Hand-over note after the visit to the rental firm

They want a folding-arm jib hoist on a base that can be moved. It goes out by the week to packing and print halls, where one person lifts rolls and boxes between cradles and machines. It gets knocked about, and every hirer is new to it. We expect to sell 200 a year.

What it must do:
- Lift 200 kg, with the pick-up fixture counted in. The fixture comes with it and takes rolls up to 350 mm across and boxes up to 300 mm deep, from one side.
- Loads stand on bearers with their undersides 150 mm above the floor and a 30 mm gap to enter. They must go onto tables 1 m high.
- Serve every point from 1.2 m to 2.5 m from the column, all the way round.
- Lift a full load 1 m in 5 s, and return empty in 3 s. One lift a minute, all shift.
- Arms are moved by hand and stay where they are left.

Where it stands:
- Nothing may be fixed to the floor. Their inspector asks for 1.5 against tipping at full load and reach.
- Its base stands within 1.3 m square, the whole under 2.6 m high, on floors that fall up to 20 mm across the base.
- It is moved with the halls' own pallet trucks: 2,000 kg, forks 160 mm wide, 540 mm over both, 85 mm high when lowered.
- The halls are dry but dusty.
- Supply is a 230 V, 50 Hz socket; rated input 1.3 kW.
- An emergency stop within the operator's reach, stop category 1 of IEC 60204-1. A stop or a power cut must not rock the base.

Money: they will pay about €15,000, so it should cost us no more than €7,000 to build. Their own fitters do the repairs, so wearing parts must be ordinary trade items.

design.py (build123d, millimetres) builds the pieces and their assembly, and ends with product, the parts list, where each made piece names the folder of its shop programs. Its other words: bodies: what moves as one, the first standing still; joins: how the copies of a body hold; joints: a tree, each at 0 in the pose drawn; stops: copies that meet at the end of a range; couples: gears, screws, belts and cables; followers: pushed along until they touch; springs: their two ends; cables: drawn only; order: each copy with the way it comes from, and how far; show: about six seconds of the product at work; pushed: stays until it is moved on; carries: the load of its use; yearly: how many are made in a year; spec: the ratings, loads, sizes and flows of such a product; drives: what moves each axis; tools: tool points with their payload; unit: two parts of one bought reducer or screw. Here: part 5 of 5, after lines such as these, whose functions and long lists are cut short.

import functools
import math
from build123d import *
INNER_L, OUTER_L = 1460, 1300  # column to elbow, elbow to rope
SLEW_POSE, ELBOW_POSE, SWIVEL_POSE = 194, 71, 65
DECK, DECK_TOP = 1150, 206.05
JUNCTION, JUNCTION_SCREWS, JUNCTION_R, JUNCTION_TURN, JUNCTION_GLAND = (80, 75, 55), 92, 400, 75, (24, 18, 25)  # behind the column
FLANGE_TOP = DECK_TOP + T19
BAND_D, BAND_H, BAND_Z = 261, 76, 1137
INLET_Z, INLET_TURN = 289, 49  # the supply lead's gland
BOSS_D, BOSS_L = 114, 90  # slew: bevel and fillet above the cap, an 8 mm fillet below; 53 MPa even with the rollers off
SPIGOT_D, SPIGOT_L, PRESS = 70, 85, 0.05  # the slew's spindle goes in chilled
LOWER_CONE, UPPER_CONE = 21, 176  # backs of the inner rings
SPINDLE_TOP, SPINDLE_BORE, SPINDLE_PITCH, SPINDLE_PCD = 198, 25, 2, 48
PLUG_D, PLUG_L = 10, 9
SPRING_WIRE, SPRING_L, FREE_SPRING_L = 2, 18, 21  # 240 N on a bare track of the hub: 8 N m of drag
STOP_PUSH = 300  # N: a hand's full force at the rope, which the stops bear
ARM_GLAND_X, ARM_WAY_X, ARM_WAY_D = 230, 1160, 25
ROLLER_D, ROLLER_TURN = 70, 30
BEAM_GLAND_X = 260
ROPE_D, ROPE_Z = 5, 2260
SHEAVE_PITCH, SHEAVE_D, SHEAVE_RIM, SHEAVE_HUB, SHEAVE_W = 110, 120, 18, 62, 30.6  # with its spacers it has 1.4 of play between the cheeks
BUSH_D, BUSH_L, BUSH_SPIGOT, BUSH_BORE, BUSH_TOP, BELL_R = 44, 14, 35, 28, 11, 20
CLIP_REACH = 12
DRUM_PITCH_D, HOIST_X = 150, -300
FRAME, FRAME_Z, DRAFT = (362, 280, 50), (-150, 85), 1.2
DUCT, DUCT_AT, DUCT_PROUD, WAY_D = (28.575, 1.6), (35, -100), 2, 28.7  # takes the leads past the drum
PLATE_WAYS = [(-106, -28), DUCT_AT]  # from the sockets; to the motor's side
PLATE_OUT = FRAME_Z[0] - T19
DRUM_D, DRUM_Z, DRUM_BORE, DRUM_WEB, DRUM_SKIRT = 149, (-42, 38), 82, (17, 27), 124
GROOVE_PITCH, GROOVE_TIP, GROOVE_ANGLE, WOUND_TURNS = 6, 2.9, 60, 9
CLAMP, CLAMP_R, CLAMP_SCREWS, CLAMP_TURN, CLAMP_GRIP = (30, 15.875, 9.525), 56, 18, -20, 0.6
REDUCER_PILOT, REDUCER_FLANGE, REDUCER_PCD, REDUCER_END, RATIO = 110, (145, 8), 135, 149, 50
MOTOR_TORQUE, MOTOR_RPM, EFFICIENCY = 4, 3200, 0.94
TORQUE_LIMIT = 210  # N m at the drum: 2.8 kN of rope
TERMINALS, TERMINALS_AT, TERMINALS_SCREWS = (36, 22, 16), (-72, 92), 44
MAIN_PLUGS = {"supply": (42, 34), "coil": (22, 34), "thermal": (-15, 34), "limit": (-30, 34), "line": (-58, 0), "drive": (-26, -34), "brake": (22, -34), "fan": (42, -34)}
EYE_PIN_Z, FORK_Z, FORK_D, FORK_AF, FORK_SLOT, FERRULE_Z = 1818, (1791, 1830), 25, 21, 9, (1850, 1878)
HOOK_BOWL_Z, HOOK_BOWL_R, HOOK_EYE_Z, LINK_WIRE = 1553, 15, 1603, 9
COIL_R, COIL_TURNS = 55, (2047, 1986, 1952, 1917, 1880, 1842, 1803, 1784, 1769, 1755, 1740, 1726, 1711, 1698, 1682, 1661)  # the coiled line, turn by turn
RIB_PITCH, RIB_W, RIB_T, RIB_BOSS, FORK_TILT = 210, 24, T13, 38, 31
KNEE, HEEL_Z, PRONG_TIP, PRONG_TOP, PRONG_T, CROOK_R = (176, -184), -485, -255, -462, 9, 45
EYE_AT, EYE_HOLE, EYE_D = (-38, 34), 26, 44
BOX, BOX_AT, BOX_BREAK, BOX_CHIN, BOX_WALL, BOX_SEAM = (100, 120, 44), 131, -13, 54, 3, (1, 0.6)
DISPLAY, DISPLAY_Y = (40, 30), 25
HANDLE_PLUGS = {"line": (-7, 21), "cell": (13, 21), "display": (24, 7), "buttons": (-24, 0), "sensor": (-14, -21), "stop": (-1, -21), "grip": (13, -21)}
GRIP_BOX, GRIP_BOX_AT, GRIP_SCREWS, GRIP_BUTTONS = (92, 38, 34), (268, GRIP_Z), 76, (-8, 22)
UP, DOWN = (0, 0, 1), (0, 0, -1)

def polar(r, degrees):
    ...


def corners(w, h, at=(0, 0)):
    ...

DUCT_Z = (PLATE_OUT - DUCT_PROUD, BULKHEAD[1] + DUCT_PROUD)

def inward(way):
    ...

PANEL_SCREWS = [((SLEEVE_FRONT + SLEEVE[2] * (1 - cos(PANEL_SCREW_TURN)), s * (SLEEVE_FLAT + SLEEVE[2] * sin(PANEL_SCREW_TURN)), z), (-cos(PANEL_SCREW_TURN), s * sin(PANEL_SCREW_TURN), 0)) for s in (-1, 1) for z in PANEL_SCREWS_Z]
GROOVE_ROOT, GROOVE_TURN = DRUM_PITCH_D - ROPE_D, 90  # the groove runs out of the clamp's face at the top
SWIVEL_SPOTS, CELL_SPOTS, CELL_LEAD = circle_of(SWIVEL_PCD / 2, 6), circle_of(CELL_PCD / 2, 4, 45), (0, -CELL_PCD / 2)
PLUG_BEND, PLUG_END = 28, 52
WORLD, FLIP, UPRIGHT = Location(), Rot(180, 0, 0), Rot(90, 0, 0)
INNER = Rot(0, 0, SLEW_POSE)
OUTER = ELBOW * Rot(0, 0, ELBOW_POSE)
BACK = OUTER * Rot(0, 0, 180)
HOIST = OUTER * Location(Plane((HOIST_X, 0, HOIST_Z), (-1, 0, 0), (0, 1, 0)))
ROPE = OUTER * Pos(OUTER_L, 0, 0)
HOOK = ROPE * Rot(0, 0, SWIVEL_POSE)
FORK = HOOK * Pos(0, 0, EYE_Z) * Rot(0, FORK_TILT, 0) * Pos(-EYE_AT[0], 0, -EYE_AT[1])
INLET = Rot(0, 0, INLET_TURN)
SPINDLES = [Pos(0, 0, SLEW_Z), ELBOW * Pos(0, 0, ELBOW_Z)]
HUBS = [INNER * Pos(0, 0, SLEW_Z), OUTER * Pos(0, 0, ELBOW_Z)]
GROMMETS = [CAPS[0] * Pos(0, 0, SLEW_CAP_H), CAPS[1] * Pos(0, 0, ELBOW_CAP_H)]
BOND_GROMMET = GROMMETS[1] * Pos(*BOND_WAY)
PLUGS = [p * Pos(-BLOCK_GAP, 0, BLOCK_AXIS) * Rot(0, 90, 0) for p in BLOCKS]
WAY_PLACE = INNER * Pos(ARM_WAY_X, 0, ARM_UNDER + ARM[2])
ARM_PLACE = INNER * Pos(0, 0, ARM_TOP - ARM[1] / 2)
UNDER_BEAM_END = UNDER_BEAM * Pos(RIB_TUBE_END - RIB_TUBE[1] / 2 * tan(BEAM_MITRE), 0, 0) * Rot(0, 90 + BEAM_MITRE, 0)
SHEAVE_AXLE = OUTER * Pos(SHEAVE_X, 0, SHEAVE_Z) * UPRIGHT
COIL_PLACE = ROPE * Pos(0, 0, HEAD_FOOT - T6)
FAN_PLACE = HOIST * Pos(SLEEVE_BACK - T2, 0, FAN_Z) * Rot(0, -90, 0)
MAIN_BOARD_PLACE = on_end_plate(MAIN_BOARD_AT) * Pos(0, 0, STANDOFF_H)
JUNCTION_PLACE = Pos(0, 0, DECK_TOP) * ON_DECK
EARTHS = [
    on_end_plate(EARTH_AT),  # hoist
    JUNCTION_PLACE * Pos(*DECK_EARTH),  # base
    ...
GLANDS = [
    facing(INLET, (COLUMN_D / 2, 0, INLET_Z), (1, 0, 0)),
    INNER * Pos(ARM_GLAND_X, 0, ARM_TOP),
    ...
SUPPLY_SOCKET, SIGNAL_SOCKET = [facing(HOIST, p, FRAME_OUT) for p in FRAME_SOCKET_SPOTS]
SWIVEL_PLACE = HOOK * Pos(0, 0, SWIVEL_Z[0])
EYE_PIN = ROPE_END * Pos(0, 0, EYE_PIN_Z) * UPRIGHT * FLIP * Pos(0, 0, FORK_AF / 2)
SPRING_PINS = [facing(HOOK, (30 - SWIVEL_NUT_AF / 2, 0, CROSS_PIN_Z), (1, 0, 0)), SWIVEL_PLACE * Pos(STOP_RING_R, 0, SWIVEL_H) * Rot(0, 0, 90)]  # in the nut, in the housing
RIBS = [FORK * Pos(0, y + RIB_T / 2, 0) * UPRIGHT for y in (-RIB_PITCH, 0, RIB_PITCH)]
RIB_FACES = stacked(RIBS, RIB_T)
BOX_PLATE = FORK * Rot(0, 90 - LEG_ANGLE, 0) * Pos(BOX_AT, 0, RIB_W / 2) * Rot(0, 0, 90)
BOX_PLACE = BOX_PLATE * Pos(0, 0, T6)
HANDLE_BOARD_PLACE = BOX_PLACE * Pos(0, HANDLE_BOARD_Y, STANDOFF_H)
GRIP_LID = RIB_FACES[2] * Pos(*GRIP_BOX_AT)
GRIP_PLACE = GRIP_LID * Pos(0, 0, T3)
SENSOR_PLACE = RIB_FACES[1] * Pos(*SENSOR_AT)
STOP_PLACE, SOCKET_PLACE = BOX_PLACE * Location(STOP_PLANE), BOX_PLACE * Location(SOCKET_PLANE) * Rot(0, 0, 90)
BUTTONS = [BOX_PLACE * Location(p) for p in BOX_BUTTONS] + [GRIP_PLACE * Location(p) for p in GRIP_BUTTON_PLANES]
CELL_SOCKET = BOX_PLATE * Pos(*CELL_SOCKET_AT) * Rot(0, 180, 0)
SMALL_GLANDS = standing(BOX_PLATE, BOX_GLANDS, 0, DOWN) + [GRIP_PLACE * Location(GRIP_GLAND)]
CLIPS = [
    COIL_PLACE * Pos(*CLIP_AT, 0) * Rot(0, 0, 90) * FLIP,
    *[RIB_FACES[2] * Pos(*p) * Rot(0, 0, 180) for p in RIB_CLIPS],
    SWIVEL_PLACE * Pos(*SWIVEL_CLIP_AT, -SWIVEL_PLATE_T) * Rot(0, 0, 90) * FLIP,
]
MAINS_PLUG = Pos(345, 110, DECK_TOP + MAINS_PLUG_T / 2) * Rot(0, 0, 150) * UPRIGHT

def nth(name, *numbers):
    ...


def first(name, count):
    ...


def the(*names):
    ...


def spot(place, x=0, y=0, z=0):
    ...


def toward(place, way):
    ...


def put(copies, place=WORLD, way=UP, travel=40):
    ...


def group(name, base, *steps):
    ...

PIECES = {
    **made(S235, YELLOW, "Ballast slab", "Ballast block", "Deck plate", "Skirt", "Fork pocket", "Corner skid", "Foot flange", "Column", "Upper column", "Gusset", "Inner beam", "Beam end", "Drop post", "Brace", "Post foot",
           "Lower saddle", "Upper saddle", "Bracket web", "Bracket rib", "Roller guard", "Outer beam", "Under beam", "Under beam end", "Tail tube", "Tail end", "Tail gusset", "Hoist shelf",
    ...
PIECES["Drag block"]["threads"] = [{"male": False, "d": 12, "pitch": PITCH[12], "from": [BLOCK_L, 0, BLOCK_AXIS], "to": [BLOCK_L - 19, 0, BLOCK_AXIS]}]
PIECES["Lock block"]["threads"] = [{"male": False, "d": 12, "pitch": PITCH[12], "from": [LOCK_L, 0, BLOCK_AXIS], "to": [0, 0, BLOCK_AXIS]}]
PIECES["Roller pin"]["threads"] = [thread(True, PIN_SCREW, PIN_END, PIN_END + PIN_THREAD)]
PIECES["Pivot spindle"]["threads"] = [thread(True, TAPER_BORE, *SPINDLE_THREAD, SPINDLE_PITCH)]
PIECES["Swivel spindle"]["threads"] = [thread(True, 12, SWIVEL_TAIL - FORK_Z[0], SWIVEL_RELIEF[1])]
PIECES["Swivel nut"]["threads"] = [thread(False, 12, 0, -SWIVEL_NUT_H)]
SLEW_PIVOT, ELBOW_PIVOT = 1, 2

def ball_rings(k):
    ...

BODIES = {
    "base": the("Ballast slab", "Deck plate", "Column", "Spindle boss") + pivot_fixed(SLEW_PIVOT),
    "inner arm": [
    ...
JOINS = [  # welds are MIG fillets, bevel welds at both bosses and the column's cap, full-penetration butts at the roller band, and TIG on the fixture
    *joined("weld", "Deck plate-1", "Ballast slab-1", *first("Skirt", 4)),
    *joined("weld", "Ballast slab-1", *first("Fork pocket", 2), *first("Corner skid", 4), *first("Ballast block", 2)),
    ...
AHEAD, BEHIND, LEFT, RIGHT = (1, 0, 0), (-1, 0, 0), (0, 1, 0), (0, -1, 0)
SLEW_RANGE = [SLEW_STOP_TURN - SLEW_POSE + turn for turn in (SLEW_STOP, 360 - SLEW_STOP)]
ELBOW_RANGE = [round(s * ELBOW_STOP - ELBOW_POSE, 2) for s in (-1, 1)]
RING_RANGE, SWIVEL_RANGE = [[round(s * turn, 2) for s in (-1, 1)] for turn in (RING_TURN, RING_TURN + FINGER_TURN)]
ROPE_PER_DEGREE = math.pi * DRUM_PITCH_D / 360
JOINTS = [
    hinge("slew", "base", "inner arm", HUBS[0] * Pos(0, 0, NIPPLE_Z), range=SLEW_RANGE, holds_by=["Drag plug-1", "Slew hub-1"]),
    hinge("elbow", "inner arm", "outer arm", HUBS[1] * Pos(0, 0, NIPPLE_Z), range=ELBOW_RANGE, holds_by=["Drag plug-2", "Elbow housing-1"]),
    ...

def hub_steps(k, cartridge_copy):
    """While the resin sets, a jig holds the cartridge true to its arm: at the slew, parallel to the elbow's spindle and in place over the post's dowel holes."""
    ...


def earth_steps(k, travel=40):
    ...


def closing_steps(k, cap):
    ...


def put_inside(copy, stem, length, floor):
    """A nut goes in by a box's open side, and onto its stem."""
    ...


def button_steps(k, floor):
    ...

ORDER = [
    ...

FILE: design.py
    group("outer arm", "Elbow housing-1", put("Outer beam-1", OUTER, AHEAD), put("Under beam-1", OUTER, AHEAD), put("Under beam end-1", UNDER_BEAM_END), put("Tail tube-1", BACK, AHEAD), put("Tail end-1", BACK, AHEAD),
          put("Tail gusset-1", BACK, (1, 0, 1)), put("Hoist shelf-1"), put(first("Cheek", 2), OUTER, (1, 0, 1)), put("Head tie-1", OUTER, AHEAD), put("Head hood-1", OUTER, (1, 0, 1)), put("Gland-5", travel=15),
          group("sheave", "Sheave-1", put(ball_rings(5), SHEAVE_AXLE, DOWN, 20), put(ball_rings(6), SHEAVE_AXLE, UP, 20)),
          put(first("Guard tube", 2), OUTER, BEHIND, 150), put("@sheave", OUTER, BEHIND, 200), put(nth("Bearing spacer", 5, 6), OUTER, BEHIND, 120), put("Sheave pin-1", SHEAVE_AXLE, DOWN, 80),
          put("Pin circlip-1", SHEAVE_AXLE, UP, 10), put("Pin circlip-2", SHEAVE_AXLE, DOWN, 10), put(first("Rope guard bolt", 2), SHEAVE_AXLE, UP, 80), put(first("Rope guard nut", 2), SHEAVE_AXLE, DOWN, 15),
          group("coil plate", "Coil plate-1", put("Rope bush-1", way=DOWN), put("Bush circlip-1", travel=10)), put("@coil plate", way=DOWN),
          put(first("Coil plate screw", 2), way=DOWN), put("Cable clip-1", way=DOWN), put("Clip screw-1", way=DOWN), *hub_steps(ELBOW_PIVOT, "Elbow cartridge-1")),
    put("@outer arm", travel=220), *closing_steps(ELBOW_PIVOT, "Elbow cap-1"), put("Bond grommet-1", travel=10), *earth_steps(4),

    group("hoist", "Hoist frame-1", put(the("Reducer case", "Reducer input", "Reducer output"), HOIST, travel=70), put(first("Reducer screw", 8), HOIST, travel=50),
          put(the("Motor stator", "Motor rotor", "Motor brake", "Motor encoder"), HOIST), put(first("Motor screw", 4), HOIST, travel=180),
          put("Drum dowel-1", HOIST, DOWN, 190), put("Drum-1", HOIST, DOWN, 195), put("Drum shaft-1", HOIST, DOWN, 180), put(first("Drum screw", 8), HOIST, DOWN, 230),
          put("Rope clamp-1", HOIST, DOWN, 115), put(first("Rope clamp screw", 2), HOIST, DOWN, 125), put(first("Rope keeper", 4), HOIST, DOWN, 200), put(first("Keeper screw", 4), HOIST, DOWN, 210),
          put(["Supply socket-1", "Line socket-2"], SUPPLY_SOCKET, travel=15), put("Cable duct-1", HOIST, DOWN, 215), put(first("Plate dowel", 2), HOIST, DOWN, 15),
          put(the("Drum bearing outer ring", "Drum bearing inner ring"), HOIST, DOWN, 45), put("Shaft circlip-1", HOIST, DOWN, 30),
          group("end plate", "End plate-1", put("Power supply-1", HOIST, DOWN), put(first("Supply screw", 4), HOIST, travel=25)),
          put("@end plate", HOIST, DOWN, 45), put(first("End plate screw", 4), HOIST, DOWN),
          put(the("Limit switch", "Limit switch shaft"), HOIST, DOWN), put(the("Contactor", "Mains filter", "Terminal block", "Earth tag"), HOIST, DOWN, 60), put([*first("Switchgear screw", 8), "Earth screw-1"], HOIST, DOWN, 70),
          put(first("Standoff", 4), HOIST, DOWN, 65), put("Main board-1", HOIST, DOWN, 55), put(first("Board screw", 4), HOIST, DOWN, 55),
          put(the("Servo drive", "Braking resistor"), HOIST, travel=270), put(first("Drive screw", 4), HOIST, travel=275),
          group("sleeve", "Motor sleeve-1", put(first("Clinch nut", 3), HOIST, AHEAD, 10), put(nth("Clinch nut", 4, 5, 6), HOIST, BEHIND, 10), put("Vent panel-1", HOIST, BEHIND),
                *[step for k, (_, way) in enumerate(PANEL_SCREWS, 1) for step in (put(f"Panel screw-{k}", HOIST, way, 12), put(f"Panel nut-{k}", HOIST, inward(way), 10))],
                put(the("Fan frame", "Fan rotor"), FAN_PLACE), put("Fan filter-1", FAN_PLACE, DOWN), put(first("Fan screw", 4), FAN_PLACE, DOWN), put(first("Fan nut", 4), FAN_PLACE, travel=15)),
          put("@sleeve", HOIST, travel=270), put(first("Sleeve screw", 4), HOIST, travel=275),
          put("Hatch cover-1", travel=15), put(first("Hatch screw", 4), travel=15), {"put": first("Cover seal", 2), "in_place": "wound"},
          put("End cover-1", HOIST, DOWN, 85), put("End cover-2", HOIST, travel=80), put(nth("Cover screw", 1, 2, 3, 7, 8, 9), HOIST, BEHIND, 15), put(nth("Cover screw", 4, 5, 6, 10, 11, 12), HOIST, AHEAD, 15)),
    {"put": ["@hoist"], "path": [[0, 0, 10], spot(Rot(0, 0, SLEW_POSE + ELBOW_POSE), -60), [0, 0, 200]]}, put(first("Hoist bolt", 4), way=DOWN, travel=30),
    put(the("Supply plug", "Signal plug"), SUPPLY_SOCKET, travel=12),

    group("swivel", "Swivel housing-1", put("Swivel bush-1", travel=20), put("Swivel spindle-1", travel=50), put(the("Thrust housing washer", "Thrust shaft washer"), way=DOWN, travel=60),
          group("stop ring", "Stop ring-1", put("Ring pin-1", travel=20)), group("swivel nut", "Swivel nut-1", put("@stop ring", travel=20)), put("@swivel nut", way=DOWN, travel=50),
          put("Spring pin-1", SPRING_PINS[0], travel=55), put("Spring pin-2", travel=35),
          group("hook", "Swivel plate-1", put("Load cell-1"), put(first("Cell screw", 4), way=DOWN, travel=30), put(the("Hook shank", "Hook", "Hook latch"), way=DOWN, travel=45), put("Shank nut-1", travel=10)),
          put("@hook", way=DOWN, travel=30), put(first("Swivel screw", 6), way=DOWN, travel=220), put("Cable clip-4", way=DOWN, travel=20), put("Clip screw-4", way=DOWN, travel=20),
          put("Rope eye-1", travel=30), put("Eye pin-1", EYE_PIN), put("Eye washer-1", EYE_PIN, DOWN, 15), {"put": ["Split pin-1"], "in_place": "opened"}),
    put("@swivel", way=DOWN),

    group("fixture", "Middle rib-1", put(nth("Cross tube", 1, 2), FORK, RIGHT), put(nth("Cross tube", 3, 4), FORK, LEFT), put("Plain rib-1", FORK, RIGHT), put("Switch rib-1", FORK, LEFT), put("Box plate-1", BOX_PLATE),
          put([*first("Small gland", 2), "Cell socket-1"], BOX_PLATE, DOWN, 15),
          put(nth("Standoff", 5, 6, 7, 8), BOX_PLATE, travel=10), put("Handle board-1", BOX_PLATE), put(nth("Board screw", 5, 6, 7, 8), BOX_PLATE, travel=10),
          group("control box", "Control box-1", put(first("Insert", 4), BOX_PLATE, DOWN, 10), put("Display-1", BOX_PLATE, travel=15), *[step for k in (3, 1, 2) for step in button_steps(k, BOX_PLATE)],
                put(the("Stop button body", "Stop button head"), STOP_PLACE, travel=15), put("Stop button nut-1", STOP_PLACE, DOWN, 50), put("Stop button contacts-1", STOP_PLACE, DOWN),
                put("Line socket-1", SOCKET_PLACE, travel=15), put_inside("Socket nut-1", SOCKET_PLACE, 9, BOX_PLATE)),
          put("@control box", BOX_PLATE), put(first("Box screw", 4), BOX_PLATE, DOWN, 15),
          group("grip", "Grip box-1", put(nth("Insert", 5, 6), GRIP_LID, DOWN, 10), put("Small gland-3", SMALL_GLANDS[2], travel=12), put_inside("Gland nut-1", SMALL_GLANDS[2], 13, GRIP_LID),
                *button_steps(4, GRIP_LID), *button_steps(5, GRIP_LID)),
          put("Grip lid-1", GRIP_LID), put("@grip", GRIP_LID), put(first("Grip screw", 2), GRIP_LID, DOWN, 30), put("Hand sensor-1", SENSOR_PLACE, travel=20), put(first("Sensor screw", 2), SENSOR_PLACE, travel=20),
          put(nth("Cable clip", 2, 3), GRIP_LID, travel=15), put(nth("Clip screw", 2, 3), GRIP_LID, travel=15),
          put("Load strap-1", FORK, BEHIND), put("Strap screw-1", FORK, RIGHT, 20), put("Strap screw-2", FORK, LEFT, 20)),
    {"put": ["@fixture"], "turn": {"at": spot(HOOK, z=HOOK_BOWL_Z), "axis": toward(HOOK, AHEAD), "angle": -90}, "path": [spot(Rot(0, 0, SLEW_POSE + ELBOW_POSE + SWIVEL_POSE), 0, y, z) for y, z in ((0, 12), (-3, 8), (-100, 0))]},
    put("Line plug-1", SOCKET_PLACE, travel=10), put("Cell plug-1", CELL_SOCKET, travel=10),
    put(["Junction box-1", "Earth tag-2"]), put([*first("Junction screw", 2), "Earth screw-2"], travel=60), *earth_steps(5), put("Mains plug-1"),
]


def via(body, place, *points):
    return [(body, Vector(spot(place, *p))) for p in points]


def cable(d, finish, *legs):
    """A cable through the points of its legs; at each it heads along the mean of the way in and the way out."""
    stops = [stop for leg in legs for stop in leg]
    steps = [b[1] - a[1] for a, b in zip(stops, stops[1:])]
    ways = [steps[0], *[a / a.length ** 2 + b / b.length ** 2 for a, b in zip(steps, steps[1:])], steps[-1]]
    return {"d": d, "finish": finish, "through": [[body, [round(v, 2) for v in at], [round(v, 4) for v in way.normalized()]] for (body, at), way in zip(stops, ways)]}


def through_gland(body, place, inward=True):
    points = [(0, 0, z) for z in (28, 10, -9)]
    return via(body, place, *(points if inward else points[::-1]))


def at_junction(side):
    reach, apart, high = JUNCTION_GLAND
    return via("base", JUNCTION_PLACE, *[(JUNCTION[0] / 2 + reach + x, side * apart, high) for x in (0, 20)])


def in_hoist(*points):
    return via("outer arm", HOIST, *points)


def through_duct(x, y):
    return in_hoist(*[(DUCT_AT[0] + x, DUCT_AT[1] + y, z) for z in (DUCT_Z[0] - 2, DUCT_Z[0] + 20, DUCT_Z[1] - 20, DUCT_Z[1] + 2)])


def through_way(x, y):
    return in_hoist(*[(PLATE_WAYS[0][0] + x, PLATE_WAYS[0][1] + y, z) for z in (FRAME_Z[0] + 6, PLATE_OUT)])


def at_plug(place):
    return via("outer arm", place, (0, 0, PLUG_END), (0, 0, PLUG_END + 12))


def behind_socket(body, place):
    return via(body, place, (0, 0, -11), (0, 0, -15))


def at_main_board(name, pin=0):
    return via("outer arm", MAIN_BOARD_PLACE * Pos(pin, 0), *[(*MAIN_PLUGS[name], z) for z in (9, 20)])


def in_box(*points):
    return via("fixture", BOX_PLACE, *points)


def at_handle_board(name, pin=(0, 0)):
    return via("fixture", HANDLE_BOARD_PLACE * Pos(*pin), *[(*HANDLE_PLUGS[name], z) for z in (7, 11)])


def through_clip(body, place, *ys):
    return via(body, place, *[(CLIP_REACH, y, 5.3) for y in ys])


ROPE_OUT = DRUM_Z[0] + WOUND_TURNS * GROOVE_PITCH
ROPE_TAIL = [(*polar(r, CLAMP_TURN + turn), DRUM_Z[0] - ROPE_D / 2) for r, turn in ((CLAMP_R + 5, -24), (CLAMP_R, 0), (CLAMP_R + 5, 24), (71, 50), (75, 75))]
WOUND = [(*polar(DRUM_PITCH_D / 2, GROOVE_TURN + 45 * k), DRUM_Z[0] + GROOVE_PITCH * k / 8) for k in range(8 * WOUND_TURNS + 1)]
COIL = [(*polar(COIL_R, 180 - 60 * k), top + (low - top) * k / 6) for top, low in zip(COIL_TURNS, COIL_TURNS[1:]) for k in range(6)]
LOOSE_TURNS, CLIPPED_TURNS = 5 * 6, 13 * 6  # in sixths of a turn: those that hang from the arm, and those above the swivel's clip
FAN_LEAD = [(150, 70, -212), (85, -10, -224), (55, -70, -220), (43, -101, -198)], [(55, -109, 85), (120, -104, 122), (172, -90, 152), (192, -56, 165), (192, -40, 165)]
DECK_LEAD, BOND_R = DECK_TOP + 4.3, 8
WIRE, SHEATH, POWER, EARTH = "grey plastic", "black rubber", "orange plastic", "#9ab52a plastic"

# Rails
#   230 V 50 Hz, 7 A at full lift, fused 10 A: plug, lead 3 x 1.5 mm2, junction box, riser through both pivots with a terminal block between them, supply plug, terminal block, fused filter;
#     from there to the 24 V supply, and by the contactor to the servo drive (8 A out at the torque limit).
#   Earth, by wire to a tag on each weldment: deck and column from the junction box, inner arm from the riser's terminal block, outer arm by the bond through the elbow,
#     hoist from its own terminal block. Swivel and fixture carry 24 V only.
#   24 V, 2.2 A from that supply: main board, brake 0.5 A, contactor coil 0.13 A, fan 0.1 A, and down the signal line the handle board 0.1 A.
#   5 V, 0.1 A on each board, from its own regulator.
# Motor and encoder: servo drive, by the motor and the encoder cable. Braking resistor: the drive's DC link, 420 W for the 4 s of a stroke; its thermal switch has a lead to the main board.
# First stop chain: a contact of the stop button and that thermal switch, in series. It feeds the drive's quick stop input and, held up for 0.2 s, brake and contactor coil.
# Second stop chain: the button's other contact. Held up for 0.6 s, it feeds the brake's relay, the drive's enable and its safe torque off.
#   On a stop or a power cut the drive thus ramps the load to rest (0.13 s), the brake closes, and only then torque and mains go: stop category 1 of IEC 60204-1.
# Limit switch: each cam bars its own direction at the drive's limit input and leaves the way back free. The upper opens 40 mm over the working limit, the lower at the last two turns of rope.
# Brake: by that relay, which the drive's brake output lets go, and by a MOSFET of the main board; either closes it. Contactor coil, fan: MOSFET outputs. No plug of the main board fits another's socket.
# Drive: RS485, enable, quick stop, both limits, safe torque off, fault and brake output, by the control cable.
# Load cell, hand sensor, buttons, display: handle board, which speaks RS485 to the main board by the signal line. No plug of the handle board fits another's socket.
CABLES = [
    # Wire rope, 5 mm, 16 kN: one length from clamp to eye, here as its turns on the drum and its run over the sheave
    cable(ROPE_D, "steel", via("drum", HOIST, *ROPE_TAIL, *WOUND, (-5, DRUM_PITCH_D / 2, ROPE_OUT))),
    cable(ROPE_D, "steel", in_hoist((0, DRUM_PITCH_D / 2, ROPE_OUT), (-20, DRUM_PITCH_D / 2, ROPE_OUT)),
          via("outer arm", SHEAVE_AXLE, (-20, SHEAVE_PITCH / 2, 0), *[(*polar(SHEAVE_PITCH / 2, a), 0) for a in range(90, -1, -15)], (SHEAVE_PITCH / 2, -10, 0)),
          via("outer arm", COIL_PLACE, (0, 0, -BUSH_L)), via("rope end", ROPE, (0, 0, FERRULE_Z[1]))),
    # Mains lead to the junction box, which earths the base
    cable(8.5, SHEATH, via("base", MAINS_PLUG, (0, 0, 0), (0, 0, -20)),
          via("base", WORLD, (328, 40, DECK_LEAD + 4), (350, -70, DECK_LEAD + 1), (435, -175, DECK_LEAD + 9), (445, -280, DECK_LEAD), (420, -390, DECK_LEAD), (480, -465, DECK_LEAD), (548, -380, DECK_LEAD),
              (555, -220, DECK_LEAD), (500, -160, DECK_LEAD), (430, -205, DECK_LEAD), (360, -225, DECK_LEAD), (315, -160, DECK_LEAD + 10), (295, -50, FLANGE_TOP + 8), (300, 60, FLANGE_TOP + 10),
              (298, 130, FLANGE_TOP + 10), (290, 240, FLANGE_TOP + 4), (268, 335, FLANGE_TOP)), at_junction(1)[::-1]),
    cable(2.5, EARTH, via("base", JUNCTION_PLACE, (-JUNCTION[0] / 2, 0, 10), (-JUNCTION[0] / 2 - 10, 0, 9)), via("base", EARTHS[1], (22, 0, 2), (15, 0, 2))),
    cable(2.5, EARTH, via("base", JUNCTION_PLACE, (-JUNCTION[0] / 2, -4, 10), (-JUNCTION[0] / 2 - 12, -8, 11), (-68, -60, 19), (-88, -120, 25)), via("base", EARTHS[4], (28, 0, 3), (15, 0, 2))),
    # Earth of the inner arm, and the bond past the elbow's bearings
    cable(2.5, EARTH, via("inner arm", WAY_PLACE, (-10, 22, TERMINALS[2]), (-16, 19, 27), (-34, 6, 22), (-40, -15, 7)), via("inner arm", EARTHS[5], (26, 0, 2), (15, 0, 2))),
    cable(2.5, EARTH, via("inner arm", EARTHS[2], (15, 0, 2), (18, 0, 7), (19, 0, 25)), via("inner arm", SPINDLES[1], (*polar(BOND_R, 90), 0), (*polar(BOND_R, 150), 70)),
          via("outer arm", HUBS[1], (*polar(BOND_R, 135), UPPER_CONE - 30), (*polar(BOND_R, 150), SPINDLE_TOP)), via("outer arm", BOND_GROMMET, (0, 0, -14), (0, 0, -2), (0, 0, 4), (-14, 2, 16), (-36, 4, 2)),
          via("outer arm", EARTHS[3], (90, 12, 10), (30, 0, 3), (15, 0, 2))),
    # Riser through both pivots, a torsion cable for 360 degrees a metre
    cable(8.5, SHEATH, at_junction(-1), via("base", WORLD, (222, 312, 247), (222, 262, 277), (168, 193, INLET_Z)),
          through_gland("base", GLANDS[0]), via("base", INLET, (70, 0, INLET_Z + 10), (10, 0, INLET_Z + 110), (0, 0, INLET_Z + 300)),
          via("base", SPINDLES[0], (0, 0, -BOSS_L - 100), (0, 0, -SPIGOT_L), (0, 0, UPPER_CONE)),
          via("inner arm", GROMMETS[0], (0, 0, -5), (0, 0, 5), (35, 0, 58), (115, 0, 80), (200, 0, 45)), through_gland("inner arm", GLANDS[1]),
          via("inner arm", ARM_PLACE, (ARM_GLAND_X + 25, 0, 5), (ARM_GLAND_X + 130, 0, -30), (ARM_GLAND_X + 230, 0, -30), (ARM_WAY_X - 300, 0, -20)),
          via("inner arm", WAY_PLACE, (-150, 15, 60), (-50, 30, 70), (-14, 32, 46), (-10, 32, TERMINALS[2]))),
    cable(8.5, SHEATH, via("inner arm", WAY_PLACE, (10, 30, TERMINALS[2]), (9, 33, 60), (5, 23, 88), (0, 3, 96), (-4, -17, 88), (-8, -26, 64), (-9, -16, 34), (-5, -3, 12), (0, 0, -3)),
          through_gland("inner arm", GLANDS[2], False), via("inner arm", INNER, (1240, 0, 1700), (1325, 0, 1678), (1420, 0, 1702)), through_gland("inner arm", GLANDS[3]),
          via("inner arm", SPINDLES[1], (0, 0, -SPIGOT_L), (0, 0, UPPER_CONE)),
          via("outer arm", GROMMETS[1], (0, 0, -5), (0, 0, 4), (0, -12, 30), (-5, -42, 40), (-22, -80, 37), (-55, -99, 33)), at_plug(SUPPLY_SOCKET)[::-1]),
    # Signal line, 8 cores, coiled round the rope
    cable(7, SHEATH, at_plug(SIGNAL_SOCKET), via("outer arm", OUTER, (-40, -101, 2173), (60, -85, 2180), (190, -25, 2192), (245, -3, 2175)), through_gland("outer arm", GLANDS[4]),
          via("outer arm", OUTER, (BEAM_GLAND_X + 14, 0, 2076), (BEAM_GLAND_X + 70, 0, 2060), (BEAM_GLAND_X + 140, 0, 2060), (1080, 0, 2060), (1150, 0, 2060), (1225, 5, 2084), (1268, 28, 2104), (1288, 46, 2128)), through_clip("outer arm", CLIPS[0], -7, 7),
          via("outer arm", ROPE, (48, 22, 2137), (46, -28, 2134), (0, -62, 2118), (-42, -44, 2075), *COIL[:LOOSE_TURNS]), via("rope end", ROPE, *COIL[LOOSE_TURNS:LOOSE_TURNS + 3]),
          via("hook", ROPE, *COIL[LOOSE_TURNS + 3:CLIPPED_TURNS]), through_clip("hook", CLIPS[3], -28, -7, 7, 28), via("hook", ROPE, *COIL[CLIPPED_TURNS + 2:], (-COIL_R, 0, COIL_TURNS[-1]), (-28, 48, 1657), (28, 48, 1652), (COIL_R, 0, 1642)),
          via("hook", HOOK, (4, -56, 1615), (18, -46, 1580), (30, -56, 1540)), via("fixture", HOOK, (46, -82, 1500), (62, -90, 1464)), via("fixture", SOCKET_PLACE, (0, 48, PLUG_BEND), (0, 36, PLUG_BEND))),
    # Mains wiring in the hoist; what crosses the drum's room lies in the duct
    cable(5, WIRE, behind_socket("outer arm", SUPPLY_SOCKET), in_hoist((-112, 36, -103), (-108, 0, -114)), through_way(-2, 6),
          in_hoist((-113, -8, -190), (-119, 25, -196), (-117, 65, -202), (-98, 93, -212), (-78, 97, -205), (-72, 97, -185))),
    cable(5, WIRE, in_hoist((-72, 87, -185), (-66, 74, -206), (-47, 40, -212), (-47, -25, -214), (-44, -50, -212), (-42, -58, -199))),
    cable(2.5, EARTH, in_hoist((-82, 87, -185), (-80, 80, -192), (-79, 77, -178), (-89, 78, -171))),
    cable(5, WIRE, in_hoist((-78, -92, -199), (-80, -78, -218), (-88, -25, -232), (-92, -6, -233), (-93, 2, -224))),
    cable(5, WIRE, in_hoist((-42, -92, -199), (-30, -84, -214), (10, -68, -208), (60, -66, -208), (110, -85, -214), (155, -88, -210), (165, -85, -186))),
    cable(7, WIRE, in_hoist((-83, 48, -224), (-62, 36, -233), (-30, 4, -232), (0, -40, -230), (22, -82, -220), (30, -98, -196)), through_duct(-5, 0),
          in_hoist((36, -98, 100), (62, -80, 170), (76, -62, 232), (94, -48, 264), (121, -35, 258), (130, -30, 226))),
    # Motor, encoder and braking resistor
    cable(7, POWER, in_hoist((130, 5, 226), (118, 22, 258), (60, 78, 258), (12, 78, 238), (0, 54, 233))),
    cable(6, "green plastic", in_hoist((154, 15, 222), (148, 22, 268), (70, 66, 298), (10, 66, 299), (0, 44, 299))),
    cable(5, WIRE, in_hoist((130, -60, 226), (118, -72, 248), (80, -92, 235), (-50, -92, 130), (-100, -88, 85), (-108, -65, 68))),
    # 24 V and signals in the hoist
    cable(4, WIRE, at_main_board("supply"), in_hoist((165, -10, -204), (165, -28, -200), (165, -32, -186))),
    cable(3, WIRE, at_main_board("coil"), in_hoist((120, 5, -212), (30, -8, -229), (-55, -6, -232), (-70, 0, -231), (-73, 2, -224))),
    cable(4, WIRE, at_main_board("limit"), in_hoist((72, 12, -204), (45, 12, -204), (28, 12, -204))),
    cable(5, WIRE, behind_socket("outer arm", SIGNAL_SOCKET), in_hoist((-110, -22, -106), (-103, -32, -126)), through_way(3, -5),
          in_hoist((-92, -37, -187), (-60, -41, -190), (10, -41, -190), (40, -26, -192), (46, 8, -194), (49, 30, -211), (57, 44, -211)), at_main_board("line")[::-1]),
    cable(6, WIRE, at_main_board("drive"), in_hoist((86, 70, -217), (64, 20, -226), (46, -50, -227), (40, -92, -206)), through_duct(4, -1),
          in_hoist((50, -98, 100), (85, -62, 160), (98, 0, 205), (112, 36, 242), (142, 49, 250), (154, 50, 222))),
    cable(4, WIRE, at_main_board("brake"), in_hoist((130, 72, -215), (78, 8, -220), (44, -55, -218), (36, -87, -198)), through_duct(0, 7),
          in_hoist((44, -88, 100), (70, -45, 150), (72, 30, 190), (45, 70, 208), (14, 70, 226), (7, 54, 227))),
    cable(3, WIRE, at_main_board("thermal"), in_hoist((98, 2, -205), (72, -30, -204), (62, -62, -196), (57, -95, -194), (46, -116, -192), (33, -112, -185)), through_duct(-4, -8),
          in_hoist((24, -106, 78), (-10, -100, 84), (-60, -94, 76), (-92, -84, 65), (-99, -65, 62))),
    *[cable(1.6, colour, at_main_board("fan", x), via("outer arm", HOIST * Pos(x, 0), *FAN_LEAD[0]), through_duct(4 + x, -8), via("outer arm", HOIST * Pos(x, 0), *FAN_LEAD[1]))
      for x, colour in ((-1.25, "red plastic"), (1.25, "black plastic"))],
    # Fixture
    cable(4, SHEATH, via("hook", SWIVEL_PLACE, (*CELL_LEAD, 2), (*CELL_LEAD, -20)), via("hook", HOOK, (-14, -19, 1660), (-22, 0, 1615), (-24, 14, 1560)), via("fixture", HOOK, (-22, 25, 1510), (-10, 33, 1462)),
          via("fixture", CELL_SOCKET, (0, 50, PLUG_BEND), (0, 36, PLUG_BEND))),
    cable(4, WIRE, behind_socket("fixture", CELL_SOCKET), in_box((35, 24, 22), (26, 31, 31), (16, 39, 27)), at_handle_board("cell")[::-1]),
    cable(4, SHEATH, via("fixture", SENSOR_PLACE, (0, 17, 5), (-2, 26, 5)), via("fixture", RIB_FACES[1], (208, -276, 3), (180, -248, 3), (150, -216, 5), (115, -183, 12), (90, -157, 18), (87, -141, 19)), through_gland("fixture", SMALL_GLANDS[0]),
          in_box((-25, -26, 20), (-21, -16, 31), (-15, -4, 27)), at_handle_board("sensor")[::-1]),
    cable(5, SHEATH, via("fixture", GRIP_PLACE, (-28, 4, 20)), through_gland("fixture", SMALL_GLANDS[2], False), via("fixture", RIB_FACES[2], (176, -403, 19), (170, -378, 9)), through_clip("fixture", CLIPS[2], 8, -8),
          through_clip("fixture", CLIPS[1], 8, -8), via("fixture", RIB_FACES[2], (166, -212, 15), (157, -202, 50), (148, -198, 118), (122, -184, 162), (93, -161, 176), (87, -143, 177)), through_gland("fixture", SMALL_GLANDS[1]),
          in_box((25, -26, 20), (21, -16, 32), (14, -4, 28)), at_handle_board("grip")[::-1]),
    cable(4, WIRE, via("fixture", SOCKET_PLACE, (0, 0, -11), (0, 0, -14)), at_handle_board("line")[::-1]),
    *[cable(1.2, WIRE, via("fixture", STOP_PLACE, (x, y, -33), (x, y + 5, -35)), in_box((pin, -9, 18)), at_handle_board("stop", (pin, 0))[::-1])
      for (x, y), pin in zip(corners(8.8, 13.3), (-3.75, 3.75, 1.25, -1.25))],
    cable(4, WIRE, in_box((12, DISPLAY_Y, BOX[2] - 9), (14, DISPLAY_Y, 32)), at_handle_board("display")[::-1]),
    *[cable(1.2, WIRE, via("fixture", p, (x, 0, -22), (x, 0, -25)), in_box((over[0] + x, *over[1:])), at_handle_board("buttons", (0, pin))[::-1])
      for p, over, own in zip(BUTTONS, ((-31, 7, 21), (0, 10, 21), (-21, 20, 25)), (-5, -1, 3)) for x, pin in ((-1.5, own), (1.5, own + 2))],
    *[cable(1.2, WIRE, via("fixture", p, (0, y, -22), (0, y, -25)), via("fixture", GRIP_PLACE, *[(u, -10, 17 - y) for u in range(x - 5, -23, -8)], (-26, -4, 19 - y), (-28, 4, 20 - y)))
      for p, x in zip(BUTTONS[3:], GRIP_BUTTONS) for y in (-1.5, 1.5)],
]


def hoisting(drum):
    return {"drum": drum, "sheave": round(drum * DRUM_PITCH_D / SHEAVE_PITCH)}


def slewing(slew):
    return {"slew": slew, **{f"roller {k}": round(slew * BAND_D / ROLLER_D) for k in (1, 2)}}


DRUM_TORQUE = RATIO * EFFICIENCY
PAYLOAD, FIXTURE_KG = 200, 11.8  # the fixture counts toward the rated load

product = {
    "name": "Mobile folding arm jib with servo rope hoist, 200 kg",
    "yearly": 200,
    "pieces": PIECES,
    "bodies": BODIES,
    "joins": JOINS,
    "joints": JOINTS,
    "stops": [
        *[{"joint": "slew", "at": at, "between": [pad, "Stop lug-2"]} for at, pad in zip(SLEW_RANGE, first("Stop pad", 2))],
        *[{"joint": "elbow", "at": at, "between": ["Buffer-1", "Under beam-1"]} for at in ELBOW_RANGE],
        *[{"joint": "stop ring", "at": at, "between": the("Ring pin", "Spring pin")} for at in RING_RANGE],
        *[{"joint": "swivel", "at": at, "between": the("Ring pin", "Spring pin")} for at in SWIVEL_RANGE],
    ],
    "followers": [{"joint": "stop ring", "between": ["Stop ring-1", "Spring pin-2"], "pushed": True}],
    "couples": [
        {"follows": "motor", "drive": "drum", "ratio": RATIO, "between": the("Reducer input", "Reducer output"), "unit": True},
        {"follows": "lift", "drive": "drum", "ratio": ROPE_PER_DEGREE, "drum": "Drum-1"},
    ],
    "springs": [{"copy": f"Drag spring-{k + 1}", "from": [body, spot(PLUGS[k], z=PLUG_L)], "to": [body, spot(PLUGS[k], z=PLUG_L + SPRING_L)]} for k, body in enumerate(("base", "inner arm"))],
    "drives": [{"joint": "drum", "by": the("Motor stator", "Motor rotor"), "rated": round(MOTOR_TORQUE * DRUM_TORQUE), "peak": TORQUE_LIMIT, "speed": MOTOR_RPM * 6 / RATIO, "brake": True}],
    "tools": [{"on": "Hook-1", "at": spot(HOOK, z=HOOK_BOWL_Z - HOOK_BOWL_R), "payload_kg": PAYLOAD}],
    "carries": [{"on": ["Hook-1"], "newtons": round(PAYLOAD * 9.81)}],
    "cables": CABLES,
    "order": ORDER,
    "show": [
        {"move": {**hoisting(520), "tilt": FORK_TILT}, "seconds": 1.5},
        {"move": {**hoisting(-80), "swivel": 40}, "seconds": 1.6},
        {"move": {**slewing(-60), "elbow": -125, "swivel": 150}, "seconds": 2.2},
        {"move": hoisting(400), "seconds": 1.3},
    ],
    "spec": {
        "grams": 1920000,
        "volts": 230,
        "watts": 1300,
        "loads": [
            *[{"joint": joint, "newton_metres": STOP_PUSH * reach / 1000} for joint, reach in (("slew", INNER_L + OUTER_L), ("elbow", OUTER_L))],
            *[{"on": copy, "newtons": round((PAYLOAD - FIXTURE_KG) * 9.81 / 3), "way": toward(FORK, DOWN), "at": spot(place, EYE_AT[0], PRONG_TOP, RIB_T / 2)} for copy, place in zip(the("Plain rib", "Middle rib", "Switch rib"), RIBS)],
        ],
    },
}
